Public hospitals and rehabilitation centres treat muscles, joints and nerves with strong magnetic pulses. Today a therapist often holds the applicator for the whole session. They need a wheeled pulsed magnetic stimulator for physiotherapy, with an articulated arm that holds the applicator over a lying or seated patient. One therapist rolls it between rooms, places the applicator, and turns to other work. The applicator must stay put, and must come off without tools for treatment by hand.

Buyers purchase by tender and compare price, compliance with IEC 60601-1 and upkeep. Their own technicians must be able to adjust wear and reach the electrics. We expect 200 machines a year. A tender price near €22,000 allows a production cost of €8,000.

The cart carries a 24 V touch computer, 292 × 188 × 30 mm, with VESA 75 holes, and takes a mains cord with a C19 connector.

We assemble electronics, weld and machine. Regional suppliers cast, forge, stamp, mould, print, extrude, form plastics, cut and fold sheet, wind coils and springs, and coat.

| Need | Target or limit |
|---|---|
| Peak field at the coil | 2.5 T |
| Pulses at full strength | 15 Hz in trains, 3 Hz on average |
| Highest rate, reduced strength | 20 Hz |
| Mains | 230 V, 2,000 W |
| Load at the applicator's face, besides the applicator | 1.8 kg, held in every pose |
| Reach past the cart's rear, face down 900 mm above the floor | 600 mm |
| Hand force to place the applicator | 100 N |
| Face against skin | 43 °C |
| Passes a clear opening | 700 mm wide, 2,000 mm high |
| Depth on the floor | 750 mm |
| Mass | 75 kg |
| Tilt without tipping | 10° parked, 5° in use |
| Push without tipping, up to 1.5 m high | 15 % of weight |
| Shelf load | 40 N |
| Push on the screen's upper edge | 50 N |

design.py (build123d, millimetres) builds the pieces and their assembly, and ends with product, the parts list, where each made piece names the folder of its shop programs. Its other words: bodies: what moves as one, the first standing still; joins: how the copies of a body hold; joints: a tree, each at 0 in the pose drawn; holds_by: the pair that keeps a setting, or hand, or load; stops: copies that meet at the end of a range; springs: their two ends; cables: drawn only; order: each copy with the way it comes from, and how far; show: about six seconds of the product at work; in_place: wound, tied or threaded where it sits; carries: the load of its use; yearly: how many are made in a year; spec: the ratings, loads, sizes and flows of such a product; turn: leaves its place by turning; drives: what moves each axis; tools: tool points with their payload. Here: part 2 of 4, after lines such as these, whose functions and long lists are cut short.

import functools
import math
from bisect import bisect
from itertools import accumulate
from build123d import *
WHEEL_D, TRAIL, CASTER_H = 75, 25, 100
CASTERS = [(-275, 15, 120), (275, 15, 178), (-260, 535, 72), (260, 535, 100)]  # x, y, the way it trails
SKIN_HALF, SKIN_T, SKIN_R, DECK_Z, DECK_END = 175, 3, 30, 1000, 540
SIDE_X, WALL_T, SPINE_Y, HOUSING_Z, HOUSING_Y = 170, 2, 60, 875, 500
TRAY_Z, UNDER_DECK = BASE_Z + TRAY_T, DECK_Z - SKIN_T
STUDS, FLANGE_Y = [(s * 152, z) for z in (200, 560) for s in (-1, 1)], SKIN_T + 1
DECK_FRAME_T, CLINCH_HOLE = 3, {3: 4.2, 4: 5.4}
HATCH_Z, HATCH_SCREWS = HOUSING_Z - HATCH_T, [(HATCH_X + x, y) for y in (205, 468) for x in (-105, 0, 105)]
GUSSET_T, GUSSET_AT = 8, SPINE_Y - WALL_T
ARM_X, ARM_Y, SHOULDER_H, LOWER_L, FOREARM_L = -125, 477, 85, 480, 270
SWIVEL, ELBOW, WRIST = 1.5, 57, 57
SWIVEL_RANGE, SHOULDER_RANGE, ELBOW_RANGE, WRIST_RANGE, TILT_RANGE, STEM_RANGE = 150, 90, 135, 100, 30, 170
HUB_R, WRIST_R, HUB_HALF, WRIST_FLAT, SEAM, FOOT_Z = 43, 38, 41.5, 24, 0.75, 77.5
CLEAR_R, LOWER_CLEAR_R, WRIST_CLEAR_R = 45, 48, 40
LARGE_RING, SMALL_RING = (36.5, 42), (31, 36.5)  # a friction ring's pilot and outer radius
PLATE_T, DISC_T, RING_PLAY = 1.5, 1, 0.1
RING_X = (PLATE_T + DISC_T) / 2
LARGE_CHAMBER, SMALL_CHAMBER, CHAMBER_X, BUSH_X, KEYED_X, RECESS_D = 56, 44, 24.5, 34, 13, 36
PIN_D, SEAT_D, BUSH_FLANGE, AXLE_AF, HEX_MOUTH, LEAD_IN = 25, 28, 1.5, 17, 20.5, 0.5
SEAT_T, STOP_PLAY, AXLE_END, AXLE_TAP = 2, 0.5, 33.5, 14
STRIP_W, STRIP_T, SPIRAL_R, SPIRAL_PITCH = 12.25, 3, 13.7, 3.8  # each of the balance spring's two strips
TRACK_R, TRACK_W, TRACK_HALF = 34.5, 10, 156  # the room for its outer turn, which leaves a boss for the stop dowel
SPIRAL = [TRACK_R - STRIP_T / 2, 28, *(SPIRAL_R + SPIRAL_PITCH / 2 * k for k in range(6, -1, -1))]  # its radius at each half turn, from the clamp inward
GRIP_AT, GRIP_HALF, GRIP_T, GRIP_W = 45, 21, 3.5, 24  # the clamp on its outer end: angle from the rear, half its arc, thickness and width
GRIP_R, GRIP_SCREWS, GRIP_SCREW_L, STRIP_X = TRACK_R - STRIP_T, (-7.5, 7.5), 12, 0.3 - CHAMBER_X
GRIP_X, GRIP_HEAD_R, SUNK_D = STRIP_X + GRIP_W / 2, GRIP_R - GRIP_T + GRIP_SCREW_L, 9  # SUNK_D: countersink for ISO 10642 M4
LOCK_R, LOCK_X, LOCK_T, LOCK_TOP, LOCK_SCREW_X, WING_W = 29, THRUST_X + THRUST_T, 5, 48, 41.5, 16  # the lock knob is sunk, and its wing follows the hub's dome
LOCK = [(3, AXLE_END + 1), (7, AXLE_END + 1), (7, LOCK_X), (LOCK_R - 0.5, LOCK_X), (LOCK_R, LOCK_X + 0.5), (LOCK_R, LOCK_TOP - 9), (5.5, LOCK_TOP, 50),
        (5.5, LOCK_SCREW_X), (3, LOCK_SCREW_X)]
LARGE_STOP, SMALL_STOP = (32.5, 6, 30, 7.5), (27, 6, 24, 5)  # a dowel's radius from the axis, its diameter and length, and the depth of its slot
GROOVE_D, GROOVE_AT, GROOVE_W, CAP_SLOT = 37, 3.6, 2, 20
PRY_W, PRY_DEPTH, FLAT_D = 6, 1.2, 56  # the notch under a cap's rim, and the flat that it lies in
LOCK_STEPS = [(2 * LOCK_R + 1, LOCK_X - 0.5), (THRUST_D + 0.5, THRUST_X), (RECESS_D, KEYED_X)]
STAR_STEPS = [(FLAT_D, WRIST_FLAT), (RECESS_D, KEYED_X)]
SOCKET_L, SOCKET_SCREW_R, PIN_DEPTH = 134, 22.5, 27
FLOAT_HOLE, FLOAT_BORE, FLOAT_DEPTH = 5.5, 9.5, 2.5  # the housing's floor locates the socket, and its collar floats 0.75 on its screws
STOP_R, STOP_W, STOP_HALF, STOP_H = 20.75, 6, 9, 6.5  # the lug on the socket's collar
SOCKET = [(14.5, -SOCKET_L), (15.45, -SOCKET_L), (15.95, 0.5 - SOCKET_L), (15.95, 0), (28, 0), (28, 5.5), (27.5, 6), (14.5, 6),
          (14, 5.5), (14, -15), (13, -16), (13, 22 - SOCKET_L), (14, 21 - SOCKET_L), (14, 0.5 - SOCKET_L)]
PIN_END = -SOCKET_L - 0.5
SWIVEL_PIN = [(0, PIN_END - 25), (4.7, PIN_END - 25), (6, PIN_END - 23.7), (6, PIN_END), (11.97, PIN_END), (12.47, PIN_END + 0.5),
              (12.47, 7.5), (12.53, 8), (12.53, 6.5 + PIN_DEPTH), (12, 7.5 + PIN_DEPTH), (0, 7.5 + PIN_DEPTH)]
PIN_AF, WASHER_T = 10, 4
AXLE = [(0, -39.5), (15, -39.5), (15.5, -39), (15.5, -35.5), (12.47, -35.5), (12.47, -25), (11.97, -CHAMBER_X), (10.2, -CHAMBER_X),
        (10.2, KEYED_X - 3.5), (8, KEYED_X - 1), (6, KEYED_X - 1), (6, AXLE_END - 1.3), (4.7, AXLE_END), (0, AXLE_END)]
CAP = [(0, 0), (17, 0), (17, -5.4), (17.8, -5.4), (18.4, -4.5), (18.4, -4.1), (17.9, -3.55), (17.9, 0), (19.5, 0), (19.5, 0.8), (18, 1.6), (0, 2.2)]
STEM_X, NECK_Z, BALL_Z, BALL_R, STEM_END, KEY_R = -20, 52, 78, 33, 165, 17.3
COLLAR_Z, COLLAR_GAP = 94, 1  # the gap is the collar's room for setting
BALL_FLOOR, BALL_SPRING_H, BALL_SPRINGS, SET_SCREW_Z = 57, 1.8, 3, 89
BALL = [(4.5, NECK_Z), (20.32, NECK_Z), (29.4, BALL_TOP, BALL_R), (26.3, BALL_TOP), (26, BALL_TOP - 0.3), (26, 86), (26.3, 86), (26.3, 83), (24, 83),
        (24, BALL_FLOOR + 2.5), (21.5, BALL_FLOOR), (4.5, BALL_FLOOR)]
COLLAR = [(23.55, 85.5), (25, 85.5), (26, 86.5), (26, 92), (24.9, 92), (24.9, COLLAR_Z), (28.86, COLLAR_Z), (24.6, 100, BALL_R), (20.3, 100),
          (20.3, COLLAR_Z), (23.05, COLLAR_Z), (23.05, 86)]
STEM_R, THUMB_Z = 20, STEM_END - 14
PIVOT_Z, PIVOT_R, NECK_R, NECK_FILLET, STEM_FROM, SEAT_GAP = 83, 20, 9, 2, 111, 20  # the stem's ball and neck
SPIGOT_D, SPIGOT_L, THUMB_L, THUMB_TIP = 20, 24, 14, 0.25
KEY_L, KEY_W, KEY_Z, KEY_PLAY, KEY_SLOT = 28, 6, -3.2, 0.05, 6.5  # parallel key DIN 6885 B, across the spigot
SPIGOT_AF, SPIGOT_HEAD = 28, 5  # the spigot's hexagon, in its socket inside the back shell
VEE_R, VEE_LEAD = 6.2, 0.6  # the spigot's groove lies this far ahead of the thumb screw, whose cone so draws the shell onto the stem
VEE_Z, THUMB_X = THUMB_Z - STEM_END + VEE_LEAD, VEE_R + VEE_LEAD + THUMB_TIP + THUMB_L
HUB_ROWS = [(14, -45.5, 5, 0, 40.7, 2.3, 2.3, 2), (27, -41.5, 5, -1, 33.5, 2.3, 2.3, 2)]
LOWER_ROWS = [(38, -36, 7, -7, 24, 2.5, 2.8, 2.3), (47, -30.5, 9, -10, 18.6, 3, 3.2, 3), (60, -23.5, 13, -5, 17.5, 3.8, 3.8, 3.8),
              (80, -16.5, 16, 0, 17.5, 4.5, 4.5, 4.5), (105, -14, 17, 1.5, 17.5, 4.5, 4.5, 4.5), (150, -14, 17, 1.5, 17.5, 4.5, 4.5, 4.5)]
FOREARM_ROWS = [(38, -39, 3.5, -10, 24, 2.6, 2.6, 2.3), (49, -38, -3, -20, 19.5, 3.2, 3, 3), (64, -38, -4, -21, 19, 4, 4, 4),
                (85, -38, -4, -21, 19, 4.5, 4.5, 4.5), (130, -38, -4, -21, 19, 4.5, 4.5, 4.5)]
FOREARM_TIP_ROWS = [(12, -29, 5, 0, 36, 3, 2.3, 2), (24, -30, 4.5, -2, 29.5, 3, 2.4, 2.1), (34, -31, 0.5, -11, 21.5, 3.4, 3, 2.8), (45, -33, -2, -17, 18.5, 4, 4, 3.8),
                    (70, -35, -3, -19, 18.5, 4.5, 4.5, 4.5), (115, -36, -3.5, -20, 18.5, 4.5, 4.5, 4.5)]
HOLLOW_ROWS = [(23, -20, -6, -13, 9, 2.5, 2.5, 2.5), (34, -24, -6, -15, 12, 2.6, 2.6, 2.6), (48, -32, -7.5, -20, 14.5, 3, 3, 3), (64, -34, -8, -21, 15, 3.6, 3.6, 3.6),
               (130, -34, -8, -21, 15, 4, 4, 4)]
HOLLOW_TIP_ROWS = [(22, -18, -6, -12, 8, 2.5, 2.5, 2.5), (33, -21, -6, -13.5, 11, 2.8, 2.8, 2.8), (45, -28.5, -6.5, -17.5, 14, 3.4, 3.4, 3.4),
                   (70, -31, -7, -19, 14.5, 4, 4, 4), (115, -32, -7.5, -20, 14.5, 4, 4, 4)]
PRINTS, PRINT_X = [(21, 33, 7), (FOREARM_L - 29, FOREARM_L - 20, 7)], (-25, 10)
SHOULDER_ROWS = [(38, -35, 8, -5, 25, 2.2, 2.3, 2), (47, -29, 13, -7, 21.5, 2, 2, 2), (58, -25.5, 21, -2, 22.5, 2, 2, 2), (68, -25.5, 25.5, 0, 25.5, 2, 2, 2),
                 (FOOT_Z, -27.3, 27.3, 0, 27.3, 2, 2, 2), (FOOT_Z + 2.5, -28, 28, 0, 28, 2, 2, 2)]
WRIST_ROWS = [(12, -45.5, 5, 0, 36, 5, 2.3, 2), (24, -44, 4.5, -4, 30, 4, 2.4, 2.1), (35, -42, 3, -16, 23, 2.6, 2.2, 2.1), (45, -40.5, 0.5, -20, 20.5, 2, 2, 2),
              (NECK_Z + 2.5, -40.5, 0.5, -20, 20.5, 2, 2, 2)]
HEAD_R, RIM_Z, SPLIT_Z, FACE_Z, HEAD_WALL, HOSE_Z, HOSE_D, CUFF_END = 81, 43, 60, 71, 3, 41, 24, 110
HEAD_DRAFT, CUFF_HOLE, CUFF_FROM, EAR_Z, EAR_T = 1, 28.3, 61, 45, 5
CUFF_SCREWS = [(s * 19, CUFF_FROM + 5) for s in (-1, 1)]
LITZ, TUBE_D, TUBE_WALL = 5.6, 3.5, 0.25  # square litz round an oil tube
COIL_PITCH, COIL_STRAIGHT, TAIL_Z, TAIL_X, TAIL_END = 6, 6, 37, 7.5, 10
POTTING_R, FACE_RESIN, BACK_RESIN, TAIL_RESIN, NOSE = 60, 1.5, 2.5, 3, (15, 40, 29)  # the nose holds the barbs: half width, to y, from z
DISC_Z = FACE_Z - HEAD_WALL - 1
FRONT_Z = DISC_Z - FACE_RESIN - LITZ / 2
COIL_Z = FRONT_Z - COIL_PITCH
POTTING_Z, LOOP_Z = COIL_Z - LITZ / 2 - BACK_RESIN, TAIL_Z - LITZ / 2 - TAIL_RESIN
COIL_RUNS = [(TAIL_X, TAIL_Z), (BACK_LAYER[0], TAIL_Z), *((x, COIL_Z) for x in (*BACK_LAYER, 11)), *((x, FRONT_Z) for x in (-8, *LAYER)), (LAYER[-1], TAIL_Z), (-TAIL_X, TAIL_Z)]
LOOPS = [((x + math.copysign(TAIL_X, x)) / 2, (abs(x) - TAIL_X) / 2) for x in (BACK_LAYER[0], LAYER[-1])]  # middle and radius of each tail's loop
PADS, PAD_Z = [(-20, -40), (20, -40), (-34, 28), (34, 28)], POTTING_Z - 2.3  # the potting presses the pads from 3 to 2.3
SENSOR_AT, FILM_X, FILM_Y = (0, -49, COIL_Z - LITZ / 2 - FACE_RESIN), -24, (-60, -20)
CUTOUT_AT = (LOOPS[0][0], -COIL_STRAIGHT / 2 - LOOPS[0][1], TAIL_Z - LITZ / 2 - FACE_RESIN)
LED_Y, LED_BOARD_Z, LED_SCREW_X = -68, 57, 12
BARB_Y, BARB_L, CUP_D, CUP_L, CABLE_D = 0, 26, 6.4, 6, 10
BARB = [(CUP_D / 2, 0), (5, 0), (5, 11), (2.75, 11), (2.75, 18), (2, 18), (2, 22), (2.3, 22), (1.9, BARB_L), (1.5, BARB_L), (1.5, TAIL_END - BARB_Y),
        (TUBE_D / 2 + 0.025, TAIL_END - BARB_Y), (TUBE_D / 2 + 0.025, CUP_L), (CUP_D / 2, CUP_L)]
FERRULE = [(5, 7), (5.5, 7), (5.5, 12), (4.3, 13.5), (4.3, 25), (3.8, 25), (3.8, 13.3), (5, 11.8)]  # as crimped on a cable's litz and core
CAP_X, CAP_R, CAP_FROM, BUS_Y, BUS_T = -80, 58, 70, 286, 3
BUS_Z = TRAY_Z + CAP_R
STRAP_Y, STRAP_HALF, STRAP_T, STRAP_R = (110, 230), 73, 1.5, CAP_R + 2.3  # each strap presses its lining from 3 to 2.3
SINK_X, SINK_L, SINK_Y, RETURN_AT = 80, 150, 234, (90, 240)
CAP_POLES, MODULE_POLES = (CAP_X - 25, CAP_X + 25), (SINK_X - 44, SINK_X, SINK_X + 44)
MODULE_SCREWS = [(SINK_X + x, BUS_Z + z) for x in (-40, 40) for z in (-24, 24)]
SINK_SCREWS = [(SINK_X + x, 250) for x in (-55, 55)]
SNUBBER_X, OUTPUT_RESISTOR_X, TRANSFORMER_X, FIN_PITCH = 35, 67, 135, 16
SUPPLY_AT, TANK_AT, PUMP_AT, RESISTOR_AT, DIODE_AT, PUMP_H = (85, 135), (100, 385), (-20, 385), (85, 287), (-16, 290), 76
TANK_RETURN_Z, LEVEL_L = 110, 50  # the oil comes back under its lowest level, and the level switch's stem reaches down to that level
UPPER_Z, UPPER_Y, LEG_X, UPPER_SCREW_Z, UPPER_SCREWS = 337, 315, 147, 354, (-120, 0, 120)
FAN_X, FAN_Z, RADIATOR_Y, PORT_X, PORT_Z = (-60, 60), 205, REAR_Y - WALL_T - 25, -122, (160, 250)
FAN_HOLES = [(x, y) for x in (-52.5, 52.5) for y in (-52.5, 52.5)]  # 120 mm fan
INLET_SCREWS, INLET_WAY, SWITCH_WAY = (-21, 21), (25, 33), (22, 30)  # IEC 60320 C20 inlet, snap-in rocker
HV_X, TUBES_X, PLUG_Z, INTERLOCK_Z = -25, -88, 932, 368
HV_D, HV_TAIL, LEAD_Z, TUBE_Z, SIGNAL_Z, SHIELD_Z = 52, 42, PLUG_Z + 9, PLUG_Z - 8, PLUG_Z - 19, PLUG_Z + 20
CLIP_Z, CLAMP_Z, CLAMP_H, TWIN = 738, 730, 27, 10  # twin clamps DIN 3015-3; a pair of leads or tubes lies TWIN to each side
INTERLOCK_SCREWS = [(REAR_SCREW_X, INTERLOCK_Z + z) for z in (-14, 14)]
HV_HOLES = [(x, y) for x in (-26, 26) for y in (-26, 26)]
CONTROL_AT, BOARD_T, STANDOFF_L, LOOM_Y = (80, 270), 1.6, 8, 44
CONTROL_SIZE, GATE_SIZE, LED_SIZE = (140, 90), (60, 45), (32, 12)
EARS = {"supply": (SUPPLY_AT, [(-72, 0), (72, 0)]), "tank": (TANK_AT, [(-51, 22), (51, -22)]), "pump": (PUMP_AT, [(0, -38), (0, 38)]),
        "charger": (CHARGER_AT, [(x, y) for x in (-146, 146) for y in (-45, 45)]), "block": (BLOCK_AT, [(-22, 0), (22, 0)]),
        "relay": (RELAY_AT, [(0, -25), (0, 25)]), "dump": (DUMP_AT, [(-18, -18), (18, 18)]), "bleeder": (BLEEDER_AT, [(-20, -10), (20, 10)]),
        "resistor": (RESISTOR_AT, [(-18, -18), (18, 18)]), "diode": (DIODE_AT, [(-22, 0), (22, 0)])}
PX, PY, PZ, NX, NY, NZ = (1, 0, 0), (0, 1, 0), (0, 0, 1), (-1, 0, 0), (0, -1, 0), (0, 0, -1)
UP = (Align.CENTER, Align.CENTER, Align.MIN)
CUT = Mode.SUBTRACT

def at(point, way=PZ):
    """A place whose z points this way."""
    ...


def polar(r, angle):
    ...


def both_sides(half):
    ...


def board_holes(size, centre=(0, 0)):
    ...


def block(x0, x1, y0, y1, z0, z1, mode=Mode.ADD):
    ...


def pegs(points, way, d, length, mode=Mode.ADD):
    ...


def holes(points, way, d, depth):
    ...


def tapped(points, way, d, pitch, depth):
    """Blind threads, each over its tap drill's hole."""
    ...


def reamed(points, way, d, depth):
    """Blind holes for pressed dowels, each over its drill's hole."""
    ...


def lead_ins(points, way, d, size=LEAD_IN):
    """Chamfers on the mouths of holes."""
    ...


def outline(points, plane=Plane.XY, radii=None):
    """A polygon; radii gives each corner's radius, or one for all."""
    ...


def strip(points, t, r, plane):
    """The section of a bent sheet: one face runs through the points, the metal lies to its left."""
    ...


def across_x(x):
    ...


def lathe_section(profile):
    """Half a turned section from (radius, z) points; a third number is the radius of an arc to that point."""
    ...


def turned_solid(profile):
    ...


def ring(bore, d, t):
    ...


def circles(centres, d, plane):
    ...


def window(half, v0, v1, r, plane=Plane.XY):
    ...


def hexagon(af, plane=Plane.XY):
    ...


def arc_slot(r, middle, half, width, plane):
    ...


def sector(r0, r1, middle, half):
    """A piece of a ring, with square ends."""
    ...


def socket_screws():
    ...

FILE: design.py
# ---------------------------------------------------------------- arm: cast links
def section(z, x0, x1, xm, b, n0, n1, m):
    """A link's outline at z. Both halves lean in from the parting at y = 0, for draft."""
    lean, fine = 0.04, []
    for k in range(201):
        c, rise = math.cos(k * math.pi / 200), (math.sin(k * math.pi / 200) * (0 < k < 200)) ** (2 / m)
        a, n = (x1 - xm, n1) if c > 0 else (x0 - xm, n0)
        fine.append(Vector(xm + (a - math.copysign(min(lean * b, abs(a) / 2), a) * rise) * abs(c) ** (2 / n), b * rise, z))
    run = [0, *accumulate((q - p).length for p, q in zip(fine, fine[1:]))]
    spots = [(bisect(run, s := run[-1] * k / 14) - 1, s) for k in range(1, 14)]
    points = [fine[0], *(fine[i] + (fine[i + 1] - fine[i]) * ((s - run[i]) / (run[i + 1] - run[i])) for i, s in spots), fine[-1]]
    return Wire([Edge.make_spline([Vector(p.X, side * p.Y, z) for p in points], [Vector(-lean, side * w, 0).normalized() * (run[-1] / 14) for w in (1, -1)],
                                  parameters=list(range(15)), scale=False) for side in (1, -1)])


def even(rows, count):
    """Rows at gentle steps, on curves that pass through the given ones and never overshoot them."""
    steps = [math.hypot(b[0] - a[0], max(abs(b[i] - a[i]) for i in (1, 2, 4))) ** 0.7 for a, b in zip(rows, rows[1:])]
    rates = [[(v - u) / h for u, v in zip(a, b)] for a, b, h in zip(rows, rows[1:], steps)]
    slopes = [rates[0], *([2 * p * q / (p + q) if p * q > 0 else 0 for p, q in zip(a, b)] for a, b in zip(rates, rates[1:])), rates[-1]]
    for i in range(count):
        s, k = i * sum(steps) / (count - 1), 0
        while k < len(steps) - 1 and s > steps[k]:
            s, k = s - steps[k], k + 1
        t, h = s / steps[k], steps[k]
        yield [(1 + 2 * t) * (1 - t) ** 2 * a + t * (1 - t) ** 2 * h * p + t * t * (3 - 2 * t) * b + t * t * (t - 1) * h * q
               for a, b, p, q in zip(rows[k], rows[k + 1], slopes[k], slopes[k + 1])]


def dome(r, wide, n):
    """Rows of a hub's free half, with 5 of stock on the seam side."""
    return [(-r * math.cos(a), -wide * math.sin(a) ** (2 / n), 5 * math.sin(a), 0, r * math.sin(a), n, 2.3, 2) for a in map(math.radians, (6, 15, 27, 40, 53, 66, 78, 90))]


def far_end(rows, length):
    return [(length - r[0], *r[1:]) for r in reversed(rows)]


def to_the_right(rows):
    return [(z, -x1, -x0, -xm, b, n1, n0, m) for z, x0, x1, xm, b, n0, n1, m in rows]


@functools.cache
def casting(link):
    """A link as it leaves the sand. Its first hub lies about the x axis and the link runs along +z."""
    hub = dome(HUB_R, 47, 2.3) + HUB_ROWS
    rows = {"shoulder": to_the_right(hub + SHOULDER_ROWS),
            "lower": hub + LOWER_ROWS + far_end(hub + LOWER_ROWS, LOWER_L),
            "forearm": to_the_right(hub + FOREARM_ROWS + far_end(dome(WRIST_R, 28, 3) + FOREARM_TIP_ROWS, FOREARM_L)),
            "wrist": dome(WRIST_R, 46, 5) + WRIST_ROWS}[link]
    return Solid.make_loft([section(*r) for r in even(rows, min(2 * len(rows), 50))])


@functools.cache
def forearm_core():
    """The forearm's hollow, with a print at each hub."""
    rows = to_the_right(HOLLOW_ROWS + far_end(HOLLOW_TIP_ROWS, FOREARM_L))
    with BuildPart() as core:
        add(Solid.make_loft([section(*r) for r in even(rows, 3 * len(rows))]))
        for z0, z1, half in PRINTS:
            extrude(outline([(PRINT_X[0], z0), (PRINT_X[1], z0), (PRINT_X[1], z1), (PRINT_X[0], z1)], Plane.XZ, 3), half, both=True, taper=3)
    return core.part


def dowel_foot(stop):
    """How far behind the middle of the seam a stop dowel stands."""
    return stop[2] - stop[3] + STOP_PLAY - SEAM


def cap_seat(side, z, way):
    """The groove for a cap's fingers, and a notch for the blade that lifts it, away from the link."""
    holes([(side * (HUB_HALF - GROOVE_AT), 0, z)], (-side, 0, 0), GROOVE_D, GROOVE_W)
    block(side * (HUB_HALF - PRY_DEPTH), side * HUB_HALF, -PRY_W / 2, PRY_W / 2, z, z - way * FLAT_D / 2, CUT)


def seam_face(side, z, clear_r, radii):
    """Clears the way for the other link, and leaves a pilot for a friction ring."""
    holes([(side * SEAM, 0, z)], (-side, 0, 0), 2 * clear_r, 30)
    add(at((side * SEAM, 0, z), (side, 0, 0)) * ring(2 * radii[0], 2 * clear_r, RING_X - SEAM), mode=CUT)


def bushed_hub(z, way, clear_r, radii, chamber, stop):
    """The left half of a joint: friction plate, spring chamber, stop dowel, bush and cap."""
    seam_face(-1, z, clear_r, radii)
    holes([(-HUB_HALF, 0, z)], NX, FLAT_D, 10)
    for d, x0, x1 in ((chamber, 0, CHAMBER_X), (SEAT_D, 0, BUSH_X), (RECESS_D, BUSH_X, HUB_HALF)):
        holes([(-x0, 0, z)], NX, d, x1 - x0)
    reamed([(0, 0, z + way * stop[0])], NX, stop[1] - 0.02, dowel_foot(stop))
    lead_ins([(-SEAM, 0, z + way * stop[0])], NX, stop[1] - 0.02)
    lead_ins([(-SEAM, 0, z)], NX, chamber)
    lead_ins([(-BUSH_X, 0, z)], PX, SEAT_D)
    cap_seat(-1, z, way)


def keyed_hub(z, way, clear_r, radii, steps, swing, stop):
    """The right half of a joint: steel disc, hexagon for the axle, stop slot, and room for springs and knob."""
    seam_face(1, z, clear_r, radii)
    for d, floor in steps:
        holes([(floor, 0, z)], PX, d, LOCK_TOP - floor)
    seam = Plane((SEAM, 0, z), x_dir=PY, z_dir=PX)
    extrude(hexagon(AXLE_AF + 0.05, seam), KEYED_X, mode=CUT)
    lead_ins([(SEAM, 0, z)], PX, AXLE_AF, (HEX_MOUTH - AXLE_AF) / 2)
    extrude(arc_slot(stop[0], -90 * way, swing, stop[1] + STOP_PLAY, seam), stop[3], mode=CUT)


def grip_screws():
    """Where the heads of the spring clamp's screws lie in the lower link."""
    return [Rot(GRIP_AT + turn, 0, 0) * at((GRIP_X, GRIP_HEAD_R, 0), PY) for turn in GRIP_SCREWS]


def make_shoulder_body():
    foot = Plane((0, 0, FOOT_Z), x_dir=PX, z_dir=NZ)
    with BuildPart() as part:
        add(casting("shoulder"))
        keyed_hub(0, 1, CLEAR_R, LARGE_RING, LOCK_STEPS, SHOULDER_RANGE, LARGE_STOP)
        holes([(0, 0, FOOT_Z)], PZ, 70, 10)
        holes([(0, 0, FOOT_Z)], NZ, PIN_D, PIN_DEPTH)
        lead_ins([(0, 0, FOOT_Z)], NZ, PIN_D)
        extrude(arc_slot(STOP_R, 90, SWIVEL_RANGE + STOP_HALF, STOP_W + STOP_PLAY, foot), STOP_H - BUSH_FLANGE + STOP_PLAY, mode=CUT)
    return part.part


def make_lower_link():
    with BuildPart() as part:
        add(casting("lower"))
        bushed_hub(0, 1, LOWER_CLEAR_R, LARGE_RING, LARGE_CHAMBER, LARGE_STOP)
        bushed_hub(LOWER_L, -1, LOWER_CLEAR_R, LARGE_RING, LARGE_CHAMBER, LARGE_STOP)
        extrude(arc_slot(TRACK_R - TRACK_W / 2, -90, TRACK_HALF, TRACK_W, across_x(0)), -CHAMBER_X, mode=CUT)
        with Locations(*grip_screws()):  # countersunk holes
            add(turned_solid([(0, -8), (2.25, -8), (2.25, 2.25 - SUNK_D / 2), (SUNK_D / 2 + 8, 8), (0, 8)]), mode=CUT)
    return part.part


def make_forearm():
    with BuildPart() as part:
        add(casting("forearm"))
        add(forearm_core(), mode=CUT)
        keyed_hub(0, 1, CLEAR_R, LARGE_RING, LOCK_STEPS, ELBOW_RANGE, LARGE_STOP)
        keyed_hub(FOREARM_L, -1, WRIST_CLEAR_R, SMALL_RING, STAR_STEPS, WRIST_RANGE, SMALL_STOP)
    return part.part


def make_wrist_body():
    with BuildPart() as part:
        add(casting("wrist"))
        bushed_hub(0, 1, WRIST_CLEAR_R, SMALL_RING, SMALL_CHAMBER, SMALL_STOP)
        holes([(STEM_X, 0, NECK_Z)], PZ, 60, 10)
        tapped([(STEM_X, 0, NECK_Z)], NZ, 8, 1.25, 13)
        holes([(STEM_X, KEY_R, NECK_Z)], NZ, 3.05, 6)
    return part.part


# ---------------------------------------------------------------- arm: joint pieces
def make_arm_socket():
    with BuildPart() as part:
        revolve(lathe_section(SOCKET), Axis.Z)
        with Locations(*((x, y, 6) for x, y in socket_screws())):
            CounterBoreHole(FLOAT_HOLE / 2, FLOAT_BORE / 2, FLOAT_DEPTH, 6)
        extrude(arc_slot(STOP_R, 90, STOP_HALF, STOP_W, Plane.XY.offset(6)), STOP_H)
    return part.part


def make_swivel_pin():
    """Its upper end is knurled, and 0.06 tight in the shoulder body. The flats run along the whole thread, so the washer stays keyed."""
    with BuildPart() as part:
        revolve(lathe_section(SWIVEL_PIN), Axis.Z)
        for s in (-1, 1):
            block(s * PIN_AF / 2, s * 9, -9, 9, SWIVEL_PIN[0][1], PIN_END, CUT)
    return part.part


def make_keyed_washer():
    with BuildPart() as part:
        Cylinder(17.5, WASHER_T, align=UP)
        with BuildSketch():
            Circle(6.15)
            Rectangle(PIN_AF + 0.2, 20, mode=Mode.INTERSECT)
        extrude(amount=WASHER_T, mode=CUT)
    return part.part


def make_axle():
    with BuildPart() as part:
        revolve(lathe_section(AXLE), Axis.Z)
        with BuildSketch(Plane.XY.offset(-CHAMBER_X)):
            Circle(15)
            RegularPolygon((AXLE_AF - 0.04) / 2, 6, major_radius=False, rotation=30, mode=CUT)
        extrude(amount=CHAMBER_X + KEYED_X, mode=CUT)
        tapped([(0, 0, AXLE_END)], NZ, 6, 1, AXLE_TAP)
    return part.part


def friction_ring(radii, t):
    """Bonded round its pilot with epoxy, so that it has no play."""
    return ring(2 * (radii[0] + RING_PLAY), 2 * radii[1], t)


def make_friction_plate():
    return friction_ring(LARGE_RING, PLATE_T)


def make_steel_disc():
    return friction_ring(LARGE_RING, DISC_T)


def make_wrist_friction_plate():
    return friction_ring(SMALL_RING, PLATE_T)


def make_wrist_disc():
    return friction_ring(SMALL_RING, DISC_T)


def make_spring_seat():
    return ring(12.5, 32, SEAT_T)


def make_hub_cap():
    """Two slots leave four fingers of its skirt, which catch by 0.4; it goes on with 70 N and is prised off."""
    with BuildPart() as part:
        revolve(lathe_section(CAP), Axis.Z)
        with BuildSketch():
            for turn in (0, 90):
                Rectangle(2 * GROOVE_D, CAP_SLOT, rotation=turn)
        extrude(amount=CAP[2][1], mode=CUT)
    return part.part


def make_bush(length):
    return turned_solid([(PIN_D / 2, -BUSH_FLANGE), (17.5, -BUSH_FLANGE), (17.5, 0), (SEAT_D / 2, 0), (SEAT_D / 2, length - 0.5), (SEAT_D / 2 - 0.5, length), (PIN_D / 2, length)])


def make_disc_springs(bore, d, t, h, count):
    """DIN 2093 springs in series, the first with its rim up, each pressed to the height h."""
    disc = [(bore / 2, 0), (bore / 2 + 0.5, 0), (d / 2, h - t), (d / 2, h), (d / 2 - 0.5, h), (bore / 2, t)]
    with BuildPart() as part:
        for k in range(count):
            revolve(lathe_section([(r, k * h + (h - z if k % 2 else z)) for r, z in disc]), Axis.Z)
    return part.part


def make_spring_strip(place):
    """One of the balance spring's two strips, this far from the first one's foot. The clamp's screws pass between them, in notches.
    Slack with the link upright, it works both ways: its inner end wraps the axle's hexagon, its outer end is clamped to the link's wall.
    Its chamber is open to the friction rings, so it runs on a dry film and the hub gets no grease or oil."""
    t, start = STRIP_T, GRIP_AT - GRIP_HALF
    with BuildPart() as part:
        with BuildSketch():
            add(offset(hexagon(AXLE_AF + 0.1), t, mode=Mode.PRIVATE))
            add(hexagon(AXLE_AF + 0.1), mode=CUT)
            with Locations(polar(SPIRAL_R - 0.8, start)):
                Circle(t / 2 + 0.6)
            for k, (outer, inner) in enumerate(zip(SPIRAL, SPIRAL[1:])):
                side = -1 if k % 2 else 1
                add(Rot(0, 0, start - 90) * Pos(0, side * (outer - inner) / 2) * half_ring((outer + inner) / 2, t, side))
            add(sector(GRIP_R, TRACK_R, GRIP_AT, GRIP_HALF))
        extrude(amount=STRIP_W)
        for turn in GRIP_SCREWS:
            with Locations(Rot(0, 0, GRIP_AT + turn) * at((TRACK_R, 0, GRIP_W / 2 - place), NX)):
                Cylinder(2.25, t + 0.5, align=UP, mode=CUT)
    return part.part


def half_ring(r, t, side):
    with BuildSketch() as sketch:
        Circle(r + t / 2)
        Circle(r - t / 2, mode=CUT)
        with Locations((-side * (r + t), 0)):
            Rectangle(2 * (r + t), 2 * (r + t), mode=CUT)
    return sketch.sketch


def make_spring_clamp():
    """Two screws draw it outward, on the balance spring's end."""
    with BuildPart() as part:
        extrude(sector(GRIP_R - GRIP_T, GRIP_R, 90, GRIP_HALF), GRIP_W)
        for turn in GRIP_SCREWS:
            with Locations(Rot(0, 0, turn) * at((0, GRIP_R, GRIP_W / 2), NY)):
                Cylinder(2, GRIP_T + 0.5, align=UP, mode=CUT)
    return part.part


def make_lock_knob():
    """Its screw, done up in it with threadlocker, draws on the axle and so presses the friction rings."""
    with BuildPart() as part:
        revolve(lathe_section(LOCK), Axis.Z)
        for s in (-1, 1):
            block(s * WING_W / 2, s * LOCK_R, -LOCK_R, LOCK_R, LOCK_X + LOCK_T, LOCK_TOP, CUT)
    return part.part


def make_star_knob():
    """DIN 6336, 50 across, with an M12 brass bush."""
    with BuildPart() as part:
        with BuildSketch(Plane.XY.offset(19)) as grip:
            Circle(25)
            with PolarLocations(29.5, 7):
                Circle(9, mode=CUT)
            fillet(grip.vertices(), 2.5)
        extrude(amount=17)
        fillet(part.edges().group_by(Axis.Z)[-1], 2)
        Cone(11, 13, 19, align=UP)
        holes([(0, 0, 0)], PZ, 12, 22)
    return part.part

def make_ball_housing():
    with BuildPart() as part:
        revolve(lathe_section(BALL), Axis.Z)
        holes([(0, KEY_R, NECK_Z)], PZ, 2.98, BALL_FLOOR - NECK_Z)
        holes([(BALL_R, 0, SET_SCREW_Z)], NX, 4, 9)
    return part.part


def on_ball(angle):
    """(radius, z) on the stem's ball, at this angle over its equator."""
    r, z = polar(PIVOT_R, angle)
    return r, PIVOT_Z + z


def liner_profile():
    """The ball's rear seat, with a recess that guides its springs."""
    skirt = BALL_FLOOR + COLLAR_GAP + 0.2
    rest, rim, bore = BALL_FLOOR + BALL_SPRINGS * BALL_SPRING_H, on_ball(-15), on_ball(-math.degrees(math.acos(14 / PIVOT_R)))
    return [(bore[0], rest), (17.9, rest), (17.9, skirt), (21.3, skirt), (23.95, skirt + 2.65), (23.95, rim[1]), rim, (*bore, -PIVOT_R)]


def make_liner():
    return turned_solid(liner_profile())


def seat_profile():
    """The ball's front seat."""
    rim, bore, outer = on_ball(9), on_ball(math.degrees(math.acos(17.5 / PIVOT_R))), COLLAR[-1][0] + 0.04
    return [(*rim, -PIVOT_R), (outer, rim[1]), (outer, COLLAR_Z), (bore[0], COLLAR_Z), bore]


def make_ball_seat():
    """Its gap passes sideways over the stem's neck; it is 0.08 tight in the collar."""
    with BuildPart() as part:
        revolve(lathe_section(seat_profile()), Axis.Z)
        block(0, BALL_R, -SEAT_GAP / 2, SEAT_GAP / 2, PIVOT_Z, COLLAR_Z, CUT)
    return part.part


def make_friction_collar():
    """It sets the ball's drag, from nothing to 700 N at its shoulder, and a set screw then locks its thread. Its mouth stops the neck."""
    return turned_solid(COLLAR)


def stem_profile():
    f, bore = NECK_FILLET, SPIGOT_D / 2
    blend = math.degrees(math.acos((NECK_R + f) / (PIVOT_R + f)))
    return [(0, PIVOT_Z - PIVOT_R), (*on_ball(blend), PIVOT_R), (NECK_R, PIVOT_Z + polar(PIVOT_R + f, blend)[1], -f), (NECK_R, STEM_FROM - f), (NECK_R + f, STEM_FROM, -f),
            (STEM_R - 1, STEM_FROM), (STEM_R, STEM_FROM + 1), (STEM_R, STEM_END - 2), (STEM_R - 2, STEM_END), (bore + LEAD_IN, STEM_END), (bore, STEM_END - LEAD_IN),
            (bore, STEM_END - 30), (9, STEM_END - 30), (9, STEM_END - 42), (0, STEM_END - 47.4)]


def make_stem():
    with BuildPart() as part:
        revolve(lathe_section(stem_profile()), Axis.Z)
        holes([(0, 0, THUMB_Z)], NX, 6, STEM_R + 1)
        with BuildSketch(Plane.XY.offset(STEM_END)):
            SlotCenterToCenter(KEY_L, KEY_W + KEY_PLAY, rotation=90)
        extrude(amount=-KEY_SLOT, mode=CUT)
    return part.part


def make_thumb_screw():
    return turned_solid([(0, -THUMB_L), (THUMB_TIP, -THUMB_L), (3, 3 - THUMB_TIP - THUMB_L), (3, 0), (6, 0), (6.5, 0.5), (6.5, 3), (5.5, 4), (0, 4)])


def spigot_profile():
    """Its head lies inside the back shell; the groove runs all round, so the applicator is held either way round."""
    r, root = SPIGOT_D / 2 - 0.03, 0.4
    return [(0, -SPIGOT_L), (r - 1, -SPIGOT_L), (r, 1 - SPIGOT_L), (r, VEE_Z - r + VEE_R), (VEE_R + root, VEE_Z - root), (VEE_R + root, VEE_Z + root), (r, VEE_Z + r - VEE_R),
            (r, HEAD_WALL), (0, HEAD_WALL)]


def make_spigot():
    """The applicator's twist goes in by the hexagon and out by the key, which is 0.02 tight in its square hole."""
    with BuildPart() as part:
        revolve(lathe_section(spigot_profile()), Axis.Z)
        extrude(hexagon(SPIGOT_AF, Plane.XY.offset(HEAD_WALL)), SPIGOT_HEAD)
        with Locations((0, 0, KEY_Z)):
            Box(KEY_W - 0.02, SPIGOT_D, KEY_W - 0.02, mode=CUT)
    return part.part


def make_spigot_key():
    with BuildPart() as part:
        Box(KEY_W, KEY_L, KEY_W)
        chamfer(part.edges(), 0.25)
    return part.part


# ---------------------------------------------------------------- applicator
def head_radius(z, inset=0.0):
    """The shells lean in from their seam."""
    return HEAD_R - inset - abs(SPLIT_Z - z) * math.tan(math.radians(HEAD_DRAFT))


def head_skin(inset):
    """The back of the applicator: a cone with a ridge that runs from the stem down to the hose."""
    shoulder = RIM_Z - 4 + 0.55 * inset
    with BuildPart() as part:
        profile = [(0, inset), (21 - 0.3 * inset, inset), (head_radius(shoulder, inset), shoulder), (HEAD_R - inset, SPLIT_Z), (0, SPLIT_Z)]
        revolve(outline(profile, Plane.XZ, [0, 4.5 - inset, 10 - inset, 0, 0]), Axis.Z)
        with BuildPart(mode=Mode.PRIVATE) as ridge:
            for y, z, d in ((19, 21.5, 42), (HEAD_R + 2, HOSE_Z, 34)):
                u, v = polar(d / 2 - inset, -3)
                with BuildSketch(Plane((0, y, z), x_dir=PX, z_dir=NY)):
                    with BuildLine():
                        ThreePointArc((-u, v), (0, inset - d / 2), (u, v))
                        Polyline((u, v), (u + 2.1, v + 40), (-u - 2.1, v + 40), (-u, v))
                    make_face()
            loft()
            Cone(head_radius(0, inset + 0.3), HEAD_R - inset - 0.3, SPLIT_Z, align=UP, mode=Mode.INTERSECT)
        add(ridge.part)
    return part.part


def head_room():
    """The back shell's hollow, round four tubular posts with cups for the coil pads, two bosses for the cuff and the spigot's socket."""
    top = PAD_Z + 1.5
    post = turned_solid([(4.2, 0), (7.8, 0), (7.2, top), (6.05, top), (6, PAD_Z), (4.8, PAD_Z)])
    boss = turned_solid([(0, 0), (4, 0), (3.2, EAR_Z), (1.2, EAR_Z), (1.1, EAR_Z - 8.8), (0, EAR_Z - 8.8)])
    with BuildPart() as room:
        add(head_skin(HEAD_WALL))
        with Locations(*PADS):
            add(post, mode=CUT)
        with Locations(*CUFF_SCREWS):
            add(boss, mode=CUT)
        floor = Plane.XY.offset(HEAD_WALL)
        extrude(hexagon(SPIGOT_AF + 4.4, floor), SPIGOT_HEAD, taper=HEAD_DRAFT, mode=CUT)
        extrude(hexagon(SPIGOT_AF + 0.1, floor), SPIGOT_HEAD, taper=-HEAD_DRAFT)
    return room.part


@functools.cache
def back_moulding():
    with BuildPart() as part:
        add(head_skin(0))
        add(head_room(), mode=CUT)
        holes([(0, HEAD_R - 12, HOSE_Z)], PY, CUFF_HOLE, 15)
    return part.part


def make_back_shell():
    with BuildPart() as part:
        add(back_moulding())
        holes([(0, 0, 0)], PZ, SPIGOT_D, HEAD_WALL)
        holes([(0, LED_Y, 0)], PZ, 3.1, 45)
    return part.part


def make_face_shell():
    lip, inside = HEAD_R - HEAD_WALL - 0.2, FACE_Z - HEAD_WALL
    with BuildPart() as part:
        profile = [(0, FACE_Z), (head_radius(FACE_Z), FACE_Z), (HEAD_R, SPLIT_Z), (lip, SPLIT_Z), (lip - 0.1, SPLIT_Z - 3), (lip - 1.6, SPLIT_Z - 3), (lip - 1.8, inside), (0, inside)]
        revolve(outline(profile, Plane.XZ, [0, 7, 0, 0, 0, 0, 3, 0]), Axis.Z)
        posts = [(s * LED_SCREW_X, LED_Y, LED_BOARD_Z + BOARD_T) for s in (-1, 1)]
        with Locations(*posts):
            Cone(3, 3.2, inside - LED_BOARD_Z - BOARD_T, align=UP)
        holes(posts, PZ, 2.3, 9)
    return part.part


def make_cuff():
    """Goes in from inside, where its ears are screwed down. Three ribs catch the conduit's corrugations."""
    bore, length = HOSE_D / 2 + 0.2, CUFF_END - CUFF_FROM
    ribs = [p for z in (33, 29, 25) for p in ((bore, z), (bore - 1, z - 2.5), (bore, z - 2.5))]
    place = at((0, CUFF_FROM, HOSE_Z), PY)
    with BuildPart() as part:
        add(place * turned_solid([(0, 0), (14, 0), (14, length - 14), (13.5, length), (0, length)]))
        extrude(window(CUFF_SCREWS[1][0] + 4.5, CUFF_FROM, CUFF_FROM + 10, 3, Plane.XY.offset(EAR_Z)), EAR_T)
        holes([(x, y, EAR_Z) for x, y in CUFF_SCREWS], PZ, 3.4, EAR_T)
        add(place * turned_solid([(0, 0), (0, length), (bore, length), *ribs, (bore, 18), (11, 18), (11, 1.5), (12.5, 0)]), mode=CUT)
    return part.part


def make_insulating_disc():
    """Its slot takes the face's thermistor."""
    with BuildPart() as part:
        Cylinder(POTTING_R, 1, align=UP)
        block(FILM_X - 2.5, FILM_X + 2.5, FILM_Y[0], FILM_Y[1] + 1, 0, 1, CUT)
    return part.part


def make_face_thermistor():
    with BuildPart() as part:
        block(FILM_X - 2, FILM_X + 2, *FILM_Y, 0.5, 1)
    return part.part


def make_coil_pad():
    with BuildPart() as part:
        Cylinder(6, 3, align=UP)
    return part.part


def coil_bends():
    """Each half circle of the winding: its start, the way in, the way toward its middle, and its radius."""
    for k, (a, b) in enumerate(zip(COIL_RUNS, COIL_RUNS[1:])):
        heading, across = Vector(PY if k % 2 else NY), Vector(b[0] - a[0], 0, b[1] - a[1])
        yield Vector(a[0], heading.Y * COIL_STRAIGHT / 2, a[1]), heading, across.normalized(), across.length / 2


def coil_path():
    place, edges = Vector(TAIL_X, TAIL_END, TAIL_Z), []
    for start, heading, toward, r in coil_bends():
        edges += [Edge.make_line(place, start), Edge.make_three_point_arc(start, start + (heading + toward) * r, start + toward * 2 * r)]
        place = start + toward * 2 * r
    return Wire([*edges, Edge.make_line(place, (place.X, TAIL_END, place.Z))])


def winding(size):
    """The litz's outside. It is square, and round at its tinned ends and where it twists over to the front layer."""
    pieces = [Solid.make_box(size, COIL_STRAIGHT, size, Plane((x - size / 2, -COIL_STRAIGHT / 2, z - size / 2))) for x, z in COIL_RUNS[1:-1]]
    for x, z in (COIL_RUNS[0], COIL_RUNS[-1]):
        pieces += [Solid.make_box(size, BARB_Y + COIL_STRAIGHT / 2, size, Plane((x - size / 2, -COIL_STRAIGHT / 2, z - size / 2))),
                   Solid.make_cylinder(CUP_D / 2 - 0.02, CUP_L, Plane((x, BARB_Y, z), z_dir=PY))]
    for start, heading, toward, r in coil_bends():
        plane = Plane(start, x_dir=toward, z_dir=heading)
        cut = Face(Wire.make_circle(size / 2 - 0.05, plane)) if toward.X and toward.Z else Face.make_rect(size, size, plane)
        pieces.append(Solid.revolve(cut, 180, Axis(start + toward * r, heading.cross(toward))))
    with BuildPart() as part:
        add(pieces)
    return part.part


def along_coil(d, bore=0):
    with BuildPart() as part:
        with BuildSketch(Plane((TAIL_X, TAIL_END, TAIL_Z), x_dir=PX, z_dir=NY)):
            Circle(d / 2)
            if bore:
                Circle(bore / 2, mode=CUT)
        sweep(path=coil_path())
    return part.part


def make_coil_tube():
    return along_coil(TUBE_D, TUBE_D - 2 * TUBE_WALL)


def make_coil():
    with BuildPart() as part:
        add(winding(LITZ))
        add(along_coil(TUBE_D + 0.04), mode=CUT)
    return part.part


def make_potting():
    """Filled epoxy, cast under vacuum round the glass-served winding, its tails, the barbs and the first 14 of each cable's insulation."""
    wall, start, (half, end, low) = LITZ + 2 * TAIL_RESIN, -COIL_STRAIGHT / 2, NOSE
    barb = turned_solid([(0, -0.05), (5.05, -0.05), (5.05, 6.95), (5.55, 6.95), (5.55, 12.05), (4.35, 13.55), (4.35, BARB_L), (CABLE_D / 2 + 0.1, BARB_L),
                         (CABLE_D / 2 + 0.1, end - BARB_Y), (0, end - BARB_Y)])
    with BuildPart() as part:
        pegs([(0, 0, POTTING_Z)], PZ, 2 * POTTING_R, DISC_Z - POTTING_Z)
        for (x, r), layer in zip(LOOPS, (COIL_Z, FRONT_Z)):
            outer = x + math.copysign(r, x)
            extrude(Pos(x, start, LOOP_Z) * Rot(0, 0, -90) * half_ring(r, wall, 1), POTTING_Z - LOOP_Z, dir=PZ)
            block(outer - wall / 2, outer + wall / 2, start, (layer - TAIL_Z + wall) / 2 - start, LOOP_Z, POTTING_Z)
        block(-half, half, start, end, low, POTTING_Z)
        holes([SENSOR_AT], NZ, 5.2, BACK_RESIN)
        holes([CUTOUT_AT], NZ, 8.2, TAIL_RESIN)
        with Locations(*(at((s * TAIL_X, BARB_Y, TAIL_Z), PY) for s in (-1, 1))):
            add(barb, mode=CUT)
        add(winding(LITZ + 0.06), mode=CUT)
    return part.part


def make_barb():
    """The coil's tube and its tinned litz are soldered into one end. On the other go a cable's PTFE core and, behind it, the cable's tinned litz."""
    return turned_solid(BARB)


def make_ferrule():
    return turned_solid(FERRULE)


def make_board(size, screws):
    with BuildPart() as part:
        Box(*size, BOARD_T, align=UP)
        holes([(x, y, 0) for x, y in screws], PZ, 3.2, BOARD_T)
    return part.part


def make_led_board():
    return make_board(LED_SIZE, [(-LED_SCREW_X, 0), (LED_SCREW_X, 0)])


def make_control_board():
    return make_board(CONTROL_SIZE, board_holes(CONTROL_SIZE))


def make_gate_board():
    return make_board(GATE_SIZE, board_holes(GATE_SIZE))


# ---------------------------------------------------------------- power stage
def make_strap():
    t, r = STRAP_T, STRAP_R
    with BuildPart() as part:
        with BuildSketch(Plane.XZ):
            with Locations((0, CAP_R)):
                Circle(r + t)
                Circle(r, mode=CUT)
            Rectangle(200, 2 * CAP_R, mode=CUT)
        extrude(amount=10, both=True)
        extrude(strip([(r, CAP_R), (r, 0), (STRAP_HALF + 8, 0)], t, t, Plane.XZ), 10, both=True)
        extrude(strip([(-STRAP_HALF - 8, 0), (-r, 0), (-r, CAP_R)], t, t, Plane.XZ), 10, both=True)
        holes([(s * STRAP_HALF, 0, 0) for s in (-1, 1)], PZ, 4.5, t)
    return part.part


def make_strap_lining():
    with BuildPart() as part:
        with BuildSketch(Plane.XZ):
            Circle(STRAP_R)
            Circle(STRAP_R - 3, mode=CUT)
            with Locations((0, -CAP_R)):
                Rectangle(200, 3 * CAP_R, mode=CUT)
        extrude(amount=10, both=True)
    return part.part


def sink_profile():
    """(y, z) of the extrusion: a foot, a web and eight fins."""
    fins = [p for z in range(TRAY_Z + 10, 250, FIN_PITCH) for p in ((SINK_Y - 10, z - 1.5), (180, z - 1.5), (180, z + 1.5), (SINK_Y - 10, z + 1.5))]
    return [(SINK_Y - 10, 256), (SINK_Y, 256), (SINK_Y, TRAY_Z + 6), (260, TRAY_Z + 6), (260, TRAY_Z), (SINK_Y - 10, TRAY_Z), *fins]


def make_heat_sink():
    with BuildPart() as part:
        extrude(outline(sink_profile(), across_x(SINK_X - SINK_L / 2)), SINK_L)
        holes([(x, y, TRAY_Z) for x, y in SINK_SCREWS], PZ, 4.5, 6)
        holes([(x, SINK_Y, z) for x, z in MODULE_SCREWS], NY, 6, 10)
        holes([(RETURN_AT[0], SINK_Y, RETURN_AT[1])], NY, 8, 10)
        holes([(x, SINK_Y, RETURN_AT[1]) for x in (SNUBBER_X, OUTPUT_RESISTOR_X, TRANSFORMER_X)], NY, 5, 10)
    return part.part


def busbar(corners, screws):
    plane = Plane.XZ.offset(-BUS_Y - BUS_T)
    with BuildPart() as part:
        extrude(outline(corners, plane, 4), BUS_T)
        extrude(circles(screws, 9, plane), BUS_T, mode=CUT)
    return part.part


def make_plus_busbar():
    """Joins the capacitor's plus to the thyristor's anode and the diode's cathode."""
    x0, x1 = CAP_POLES[1] - 13, MODULE_POLES[1] + 13
    return busbar([(x0, BUS_Z - 12.5), (x1, BUS_Z - 12.5), (x1, BUS_Z + 12.5), (x0, BUS_Z + 12.5)], [(x, BUS_Z) for x in (CAP_POLES[1], *MODULE_POLES[:2])])


def make_return_busbar():
    x, (x1, z) = CAP_POLES[0], RETURN_AT
    return busbar([(x - 12.5, BUS_Z - 13), (x + 12.5, BUS_Z - 13), (x + 12.5, z - 12.5), (x1 + 13, z - 12.5), (x1 + 13, z + 12.5), (x - 12.5, z + 12.5)], [(x, BUS_Z), RETURN_AT])


def make_capacitor():
    with BuildPart() as part:
        add(turned_solid([(0, 0), (CAP_R - 3, 0), (CAP_R, 3), (CAP_R, 197), (CAP_R - 3, 200), (0, 200)]))
        poles = [(x - CAP_X, 0, BUS_Y - CAP_FROM) for x in CAP_POLES]
        pegs(poles, NZ, 22, 16)
        holes(poles, NZ, 8, 14)
    return part.part


def make_thyristor_module():
    h = BUS_Y - SINK_Y
    with BuildPart() as part:
        block(-72, 72, -30, 30, 0, 8)
        block(-70, 70, -17, 17, 8, h - 4)
        poles = [(x - SINK_X, 0, h) for x in MODULE_POLES]
        pegs(poles, NZ, 22, 4)
        holes(poles, NZ, 8, 14)
        holes([(x - SINK_X, z - BUS_Z, 0) for x, z in MODULE_SCREWS], PZ, 6.6, 8)
        block(58, 68, -22, -17, 30, 40)
    return part.part


def make_insulator():
    with BuildPart() as part:
        extrude(hexagon(22), BUS_Y - SINK_Y)
        pegs([(0, 0, 0)], NZ, 8, 9)
        holes([(0, 0, BUS_Y - SINK_Y)], NZ, 8, 14)
    return part.part


def make_potted(d, h):
    """A potted can on an M5 stud."""
    return turned_solid([(0, -8), (2.5, -8), (2.5, 0), (d / 2, 0), (d / 2, h - 2), (d / 2 - 2, h), (0, h)])


def make_lug():
    with BuildPart() as part:
        block(-9, 9, -9, 14, 0, 3)
        pegs([(0, 13, 6)], PY, 12, 17)
        holes([(0, 0, 0)], PZ, 8.4, 3)
    return part.part


def make_unit(unit, width, depth, height, terminals=()):
    """A boxed unit on a 2 mm foot with screw ears; terminals are (x0, x1, y0, y1, z0, z1)."""
    ears = EARS[unit][1]
    x, y = max(width / 2, max(abs(e[0]) for e in ears) + 5), max(depth / 2, max(abs(e[1]) for e in ears) + 4.5)
    with BuildPart() as part:
        extrude(window(width / 2, -depth / 2, depth / 2, min(width, depth) / 12), height)
        chamfer(part.edges().group_by(Axis.Z)[-1], min(width, depth) / 25)
        block(-x, x, -y, y, 0, 2)
        holes([(u, v, 0) for u, v in ears], PZ, 4.5, 2)
        for terminal in terminals:
            block(*terminal)
    return part.part


def make_interlock():
    """Its plunger stands 4.5 out of the rear panel until the cover's flange presses it flush."""
    with BuildPart() as part:
        block(-8, 8, -19, 19, -2, 0)
        block(-8, 8, -9, 9, -32, -2)
        pegs([(0, 0, 0)], PZ, 5, STANDOFF_L)
        holes([(0, z - INTERLOCK_Z, 0) for _, z in INTERLOCK_SCREWS], NZ, 3.4, 2)
    return part.part


def make_cable_bush(grip):
    """Snaps into a 14 mm hole in a sheet this thick."""
    return turned_solid([(5.7, -grip - 5), (6.6, -grip - 5), (7.4, -grip - 1), (7.4, -grip - 0.1), (6.9, -grip - 0.1), (6.9, 0), (8.5, 0), (8.5, 1.5), (5.7, 1.5)])


def make_cable_clip():
    with BuildPart() as part:
        block(-5.5, 5.5, -10, 10, 0, 2)
        block(-1.5, 1.5, -4, 4, 2, 11)
        pegs([(0, -4, GUSSET_AT - LOOM_Y)], PY, 8, 8)
        holes([(0, -4, GUSSET_AT - LOOM_Y)], PY, 5.1, 8)
        block(-1.2, 1.2, -4, 4, GUSSET_AT - LOOM_Y, GUSSET_AT, CUT)
    return part.part


def make_twin_clamp(d):
    """Two shells and a threaded plate, for two lines of this diameter."""
    with BuildPart() as part:
        block(-18, 18, -15, 15, 0, CLAMP_H + 3)
        holes([(s * TWIN, -15, CLAMP_H / 2) for s in (-1, 1)], PY, d + 0.1, 30)
        holes([(0, 0, 0)], PZ, 6, CLAMP_H + 3)
        holes([(0, 0, 0)], PZ, 6.6, CLAMP_H - 3)
    return part.part


def make_grommet():
    return turned_solid([(8, -2), (14, -2), (14, 0), (11, 0), (11, WALL_T), (14, WALL_T), (14, WALL_T + 2), (8, WALL_T + 2)])


# ---------------------------------------------------------------- cooling loop and panel parts
def make_tank():
    """Air above the oil takes its expansion. A magnet float rides on the well in which the level switch's stem stands."""
    with BuildPart() as part:
        add(make_unit("tank", 88, 78, 180))
        pegs([(15, 0, 180)], PZ, 40, 18)
        pegs([(-44, 0, 25), (-44, -15, TANK_RETURN_Z)], NX, 8, 14)
        for d, depth in ((8, 12), (6.5, LEVEL_L + 2)):
            holes([(-25, 15, 180)], NZ, d, depth)
    return part.part


def make_level_switch():
    with BuildPart() as part:
        extrude(hexagon(13), 8)
        pegs([(0, 0, 0)], NZ, 8, 10)
        pegs([(0, 0, 0)], NZ, 6, LEVEL_L)
    return part.part


def make_pump():
    with BuildPart() as part:
        add(make_unit("pump", 60, 60, PUMP_H))
        pegs([(30, 0, 25)], PX, 8, 14)
        pegs([(0, 0, PUMP_H)], PZ, 8, 14)
    return part.part


def make_radiator():
    with BuildPart() as part:
        block(-138, 138, -60, 60, 0, 30)
        for k in range(-5, 6):
            block(-106, 106, k * 10 - 3.5, k * 10 + 3.5, 0, 30, CUT)
        pegs([(x + u, v, 0) for x in FAN_X for u, v in FAN_HOLES], PZ, 10, 12)
        holes([(x + u, v, 0) for x in FAN_X for u, v in FAN_HOLES], PZ, 4, 8)
        pegs([(PORT_X, PORT_Z[0] - FAN_Z, 30)], PZ, 8, 16)
        holes([(PORT_X, PORT_Z[1] - FAN_Z, 30)], NZ, 13.16, 10)  # G1/4
    return part.part


def make_flow_sensor():
    with BuildPart() as part:
        add(turned_solid([(0, -8), (6.58, -8), (6.58, 0), (12, 0), (12, 30), (4, 30), (4, 44), (0, 44)]))
        block(-6, 6, 10, 18, 8, 22)
    return part.part


def make_fan():
    with BuildPart() as part:
        extrude(window(59.9, -59.9, 59.9, 5), 25)
        holes([(0, 0, 0)], PZ, 115, 25)
        pegs([(0, 0, 0)], PZ, 42, 23)
        block(-59, 59, -2, 2, 0, 3)
        block(-2, 2, -59, 59, 0, 3)
        with PolarLocations(37, 7):
            with Locations(Pos(0, 0, 13) * Rot(35, 0, 0)):
                Box(36, 24, 1.5)
        holes([(x, y, 0) for x, y in FAN_HOLES], PZ, 4.5, 25)
    return part.part


def make_fan_guard():
    with BuildPart() as part:
        with BuildSketch():
            for r in range(57, 10, -7):
                Circle(r)
                Circle(r - 1.8, mode=CUT)
            for turn in (45, 135):
                Rectangle(140, 3, rotation=turn)
            with Locations(*FAN_HOLES):
                Circle(5)
                Circle(2.25, mode=CUT)
        extrude(amount=2)
    return part.part


def make_inlet():
    x, y = (v / 2 - 0.3 for v in INLET_WAY)
    with BuildPart() as part:
        extrude(window(15, -26, 26, 4), 2)
        extrude(window(x, -y, y, 2), -42)
        block(-10.5, 10.5, -14.5, 14.5, -16, 2, CUT)
        for u, v in ((-4, -6.5), (-4, 6.5), (4, 0)):
            block(u - 2.5, u + 2.5, v - 1, v + 1, -16, -3)
        holes([(0, v, 0) for v in INLET_SCREWS], PZ, 3.4, 2)
    return part.part


def make_rocker():
    x, y = (v / 2 - 0.2 for v in SWITCH_WAY)
    with BuildPart() as part:
        extrude(window(x + 1.7, -y - 1.7, y + 1.7, 1.5), 2)
        extrude(window(x, -y, y, 1), -30)
        extrude(outline([(-12, 2), (12, 2), (12, 7), (0, 3.5), (-12, 3.5)], Plane.YZ), x - 2, both=True)
        extrude(outline(both_sides([(y, -9), (y + 0.7, -WALL_T - 0.1)]), Plane.YZ), 5, both=True)
    return part.part


def make_bulkhead(thread, behind, head, high, tail):
    """A round panel part: head outside, thread through the panel, and a tail for its leads or tube."""
    return turned_solid([(0, -behind - 12), (tail / 2, -behind - 12), (tail / 2, -behind), (thread / 2, -behind), (thread / 2, 0), (head / 2, 0),
                         (head / 2, high - 1), (head / 2 - 1, high), (0, high)])


def make_stop_button():
    return turned_solid([(0, -30), (7, -30), (7, -14), (8, -14), (8, 0), (11, 0), (11, 5), (6, 5), (6, 11), (15, 11), (15, 16), (10, 20), (0, 21)])


def make_earth_pin():
    return turned_solid([(0, -16), (3, -16), (3, 0), (7, 0), (7, 4), (3, 4), (3, 19), (2, 20), (0, 20)])  # DIN 42801


def make_hv_socket():
    """At its back, a terminal for each lead, a fitting for each oil tube, a gland for the signals and a terminal for the screens' earth."""
    tails = [*((s * TWIN, z, d) for s in (-1, 1) for z, d in ((LEAD_Z, 14), (TUBE_Z, 12))), (0, SIGNAL_Z, 8), (0, SHIELD_Z, 6)]
    with BuildPart() as part:
        extrude(window(33, -33, 33, 4), 3)
        pegs([(0, 0, -30)], PZ, HV_D, 48)
        holes([(0, 0, 3)], PZ, 46, 15)
        holes([(x, y, 0) for x, y in HV_HOLES], PZ, 4.5, 3)
        for x, z, d in tails:
            pegs([(x, PLUG_Z - z, -HV_TAIL)], PZ, d, HV_TAIL - 30)
    return part.part


def make_hv_plug():
    """Inside it each cable ends, potted, on a barb like the applicator's; the screens go to a contact that makes first."""
    return turned_solid([(0, 3), (23, 3), (23, 18), (28, 18), (28, 36), (26, 38), (26, 52), (14, 66), (0, 66)])


# ---------------------------------------------------------------- standard parts
PITCH = {3: 0.5, 4: 0.7, 5: 0.8, 6: 1, 8: 1.25, 10: 1.5, 12: 1.75}


def make_screw(kind, d, length):
    head, high, key = {"cap": {3: (5.5, 3, 2.5), 4: (7, 4, 3), 5: (8.5, 5, 4), 6: (10, 6, 5), 8: (13, 8, 6), 10: (16, 10, 8)},
                       "button": {3: (5.7, 1.65, 2), 4: (7.6, 2.2, 2.5), 5: (9.5, 2.75, 3), 8: (14, 4.4, 5)}, "tapping": {2.9: (5.5, 2.4, 2)}}[kind][d]
    r, top = d / 2, head / 2
    crown = [(r, 0), (top, 0), *([(top, 0.9 * high), (0.9 * top, high)] if kind == "cap" else [(top, 0.15 * high), (0.42 * top, high, top)])]
    with BuildPart() as part:
        revolve(lathe_section([(0, -length), (0.8 * r, -length), (r, 0.2 * r - length), *crown, (0, high)]), Axis.Z)
        extrude(hexagon(key, Plane.XY.offset(high)), -0.55 * high, mode=CUT)
    return part.part


def make_sunk_screw(length):
    """ISO 10642 M4."""
    with BuildPart() as part:
        revolve(lathe_section([(0, -length), (1.6, -length), (2, 0.4 - length), (2, -2.48), (4.48, 0), (0, 0)]), Axis.Z)
        extrude(hexagon(2.5), -1.8, mode=CUT)
    return part.part


def make_set_screw():
    """M4 x 4, standing on its brass tip."""
    with BuildPart() as part:
        revolve(lathe_section([(0, 0), (1.25, 0), (1.25, 0.5), (2, 0.5), (2, 4.5), (0, 4.5)]), Axis.Z)
        extrude(hexagon(2, Plane.XY.offset(4.5)), -1.5, mode=CUT)
    return part.part


def make_nut(d, af, high):
    with BuildPart() as part:
        extrude(hexagon(af), high)
        holes([(0, 0, 0)], PZ, d, high)
    return part.part


def make_flange_nut():
    with BuildPart() as part:
        add(make_nut(4, 7, 4.6))
        add(turned_solid([(2, 0), (5, 0), (5, 0.8), (3, 1.6), (2, 1.6)]))
    return part.part


def make_clinch_nut(d, across, high):
    return turned_solid([(d / 2, -0.9), (CLINCH_HOLE[d] / 2, -0.9), (CLINCH_HOLE[d] / 2, 0), (across / 2, 0), (across / 2, high), (d / 2, high)])


def make_dowel(d, length):
    return turned_solid([(0, 0), (0.4 * d, 0), (d / 2, 0.1 * d), (d / 2, length - 0.1 * d), (0.4 * d, length), (0, length)])


def make_weld_stud():
    return turned_solid([(0, 0), (8, 0), (8, FLANGE_Y - SKIN_T), (2, FLANGE_Y - SKIN_T), (2, 10), (0, 10)])


# ---------------------------------------------------------------- where the links stand
SOCKET_AT = Pos(ARM_X, ARM_Y, DECK_Z)
PIN_AT = SOCKET_AT * Rot(0, 0, SWIVEL)
LOWER_AT = PIN_AT * Pos(0, 0, SHOULDER_H)
SHOULDER_AT = LOWER_AT * Rot(180, 0, 0)
FOREARM_AT = LOWER_AT * Pos(0, 0, LOWER_L) * Rot(-ELBOW, 0, 0)
WRIST_AT = FOREARM_AT * Pos(0, 0, FOREARM_L) * Rot(-WRIST, 0, 0)
STEM_AT = WRIST_AT * Pos(STEM_X, 0, 0)
HEAD_AT = STEM_AT * Pos(0, 0, STEM_END)
BUSHED = [LOWER_AT, LOWER_AT * Pos(0, 0, LOWER_L) * Rot(180, 0, 0), WRIST_AT]  # left halves of shoulder, elbow and wrist
KEYED = [SHOULDER_AT, FOREARM_AT, FOREARM_AT * Pos(0, 0, FOREARM_L)]  # their right halves
CASTER_AT = [Pos(x, y, 0) * Rot(0, 0, turn) for x, y, turn in CASTERS]
AXLE_AT = [place * at((TRAIL, 0, WHEEL_D / 2), PY) for place in CASTER_AT]
HEAVY_H, WRIST_H, LIGHT_H = 1.778, 1.89, 1.13  # fitted heights of one disc spring: A25 (free 2.05) twice, and B25 (free 1.6)
HUB_SPRINGS, SWIVEL_SPRINGS = 4, 2
SPRING_X, WASHER_Z = KEYED_X + SEAT_T, -SOCKET_L - BUSH_FLANGE
SWIVEL_SPRING_Z = WASHER_Z - WASHER_T - SEAT_T
BOARD_Z, GATE_Z = HATCH_Z + STANDOFF_L, UPPER_Z - WALL_T + STANDOFF_L
PLUGS = {"supply": 26, "cover": 39, "charger": 54, "gate": 70, "relay": 83, "pump": 95, "fans": 107, "flow": 120, "level": 133}  # x along the controller's front edge
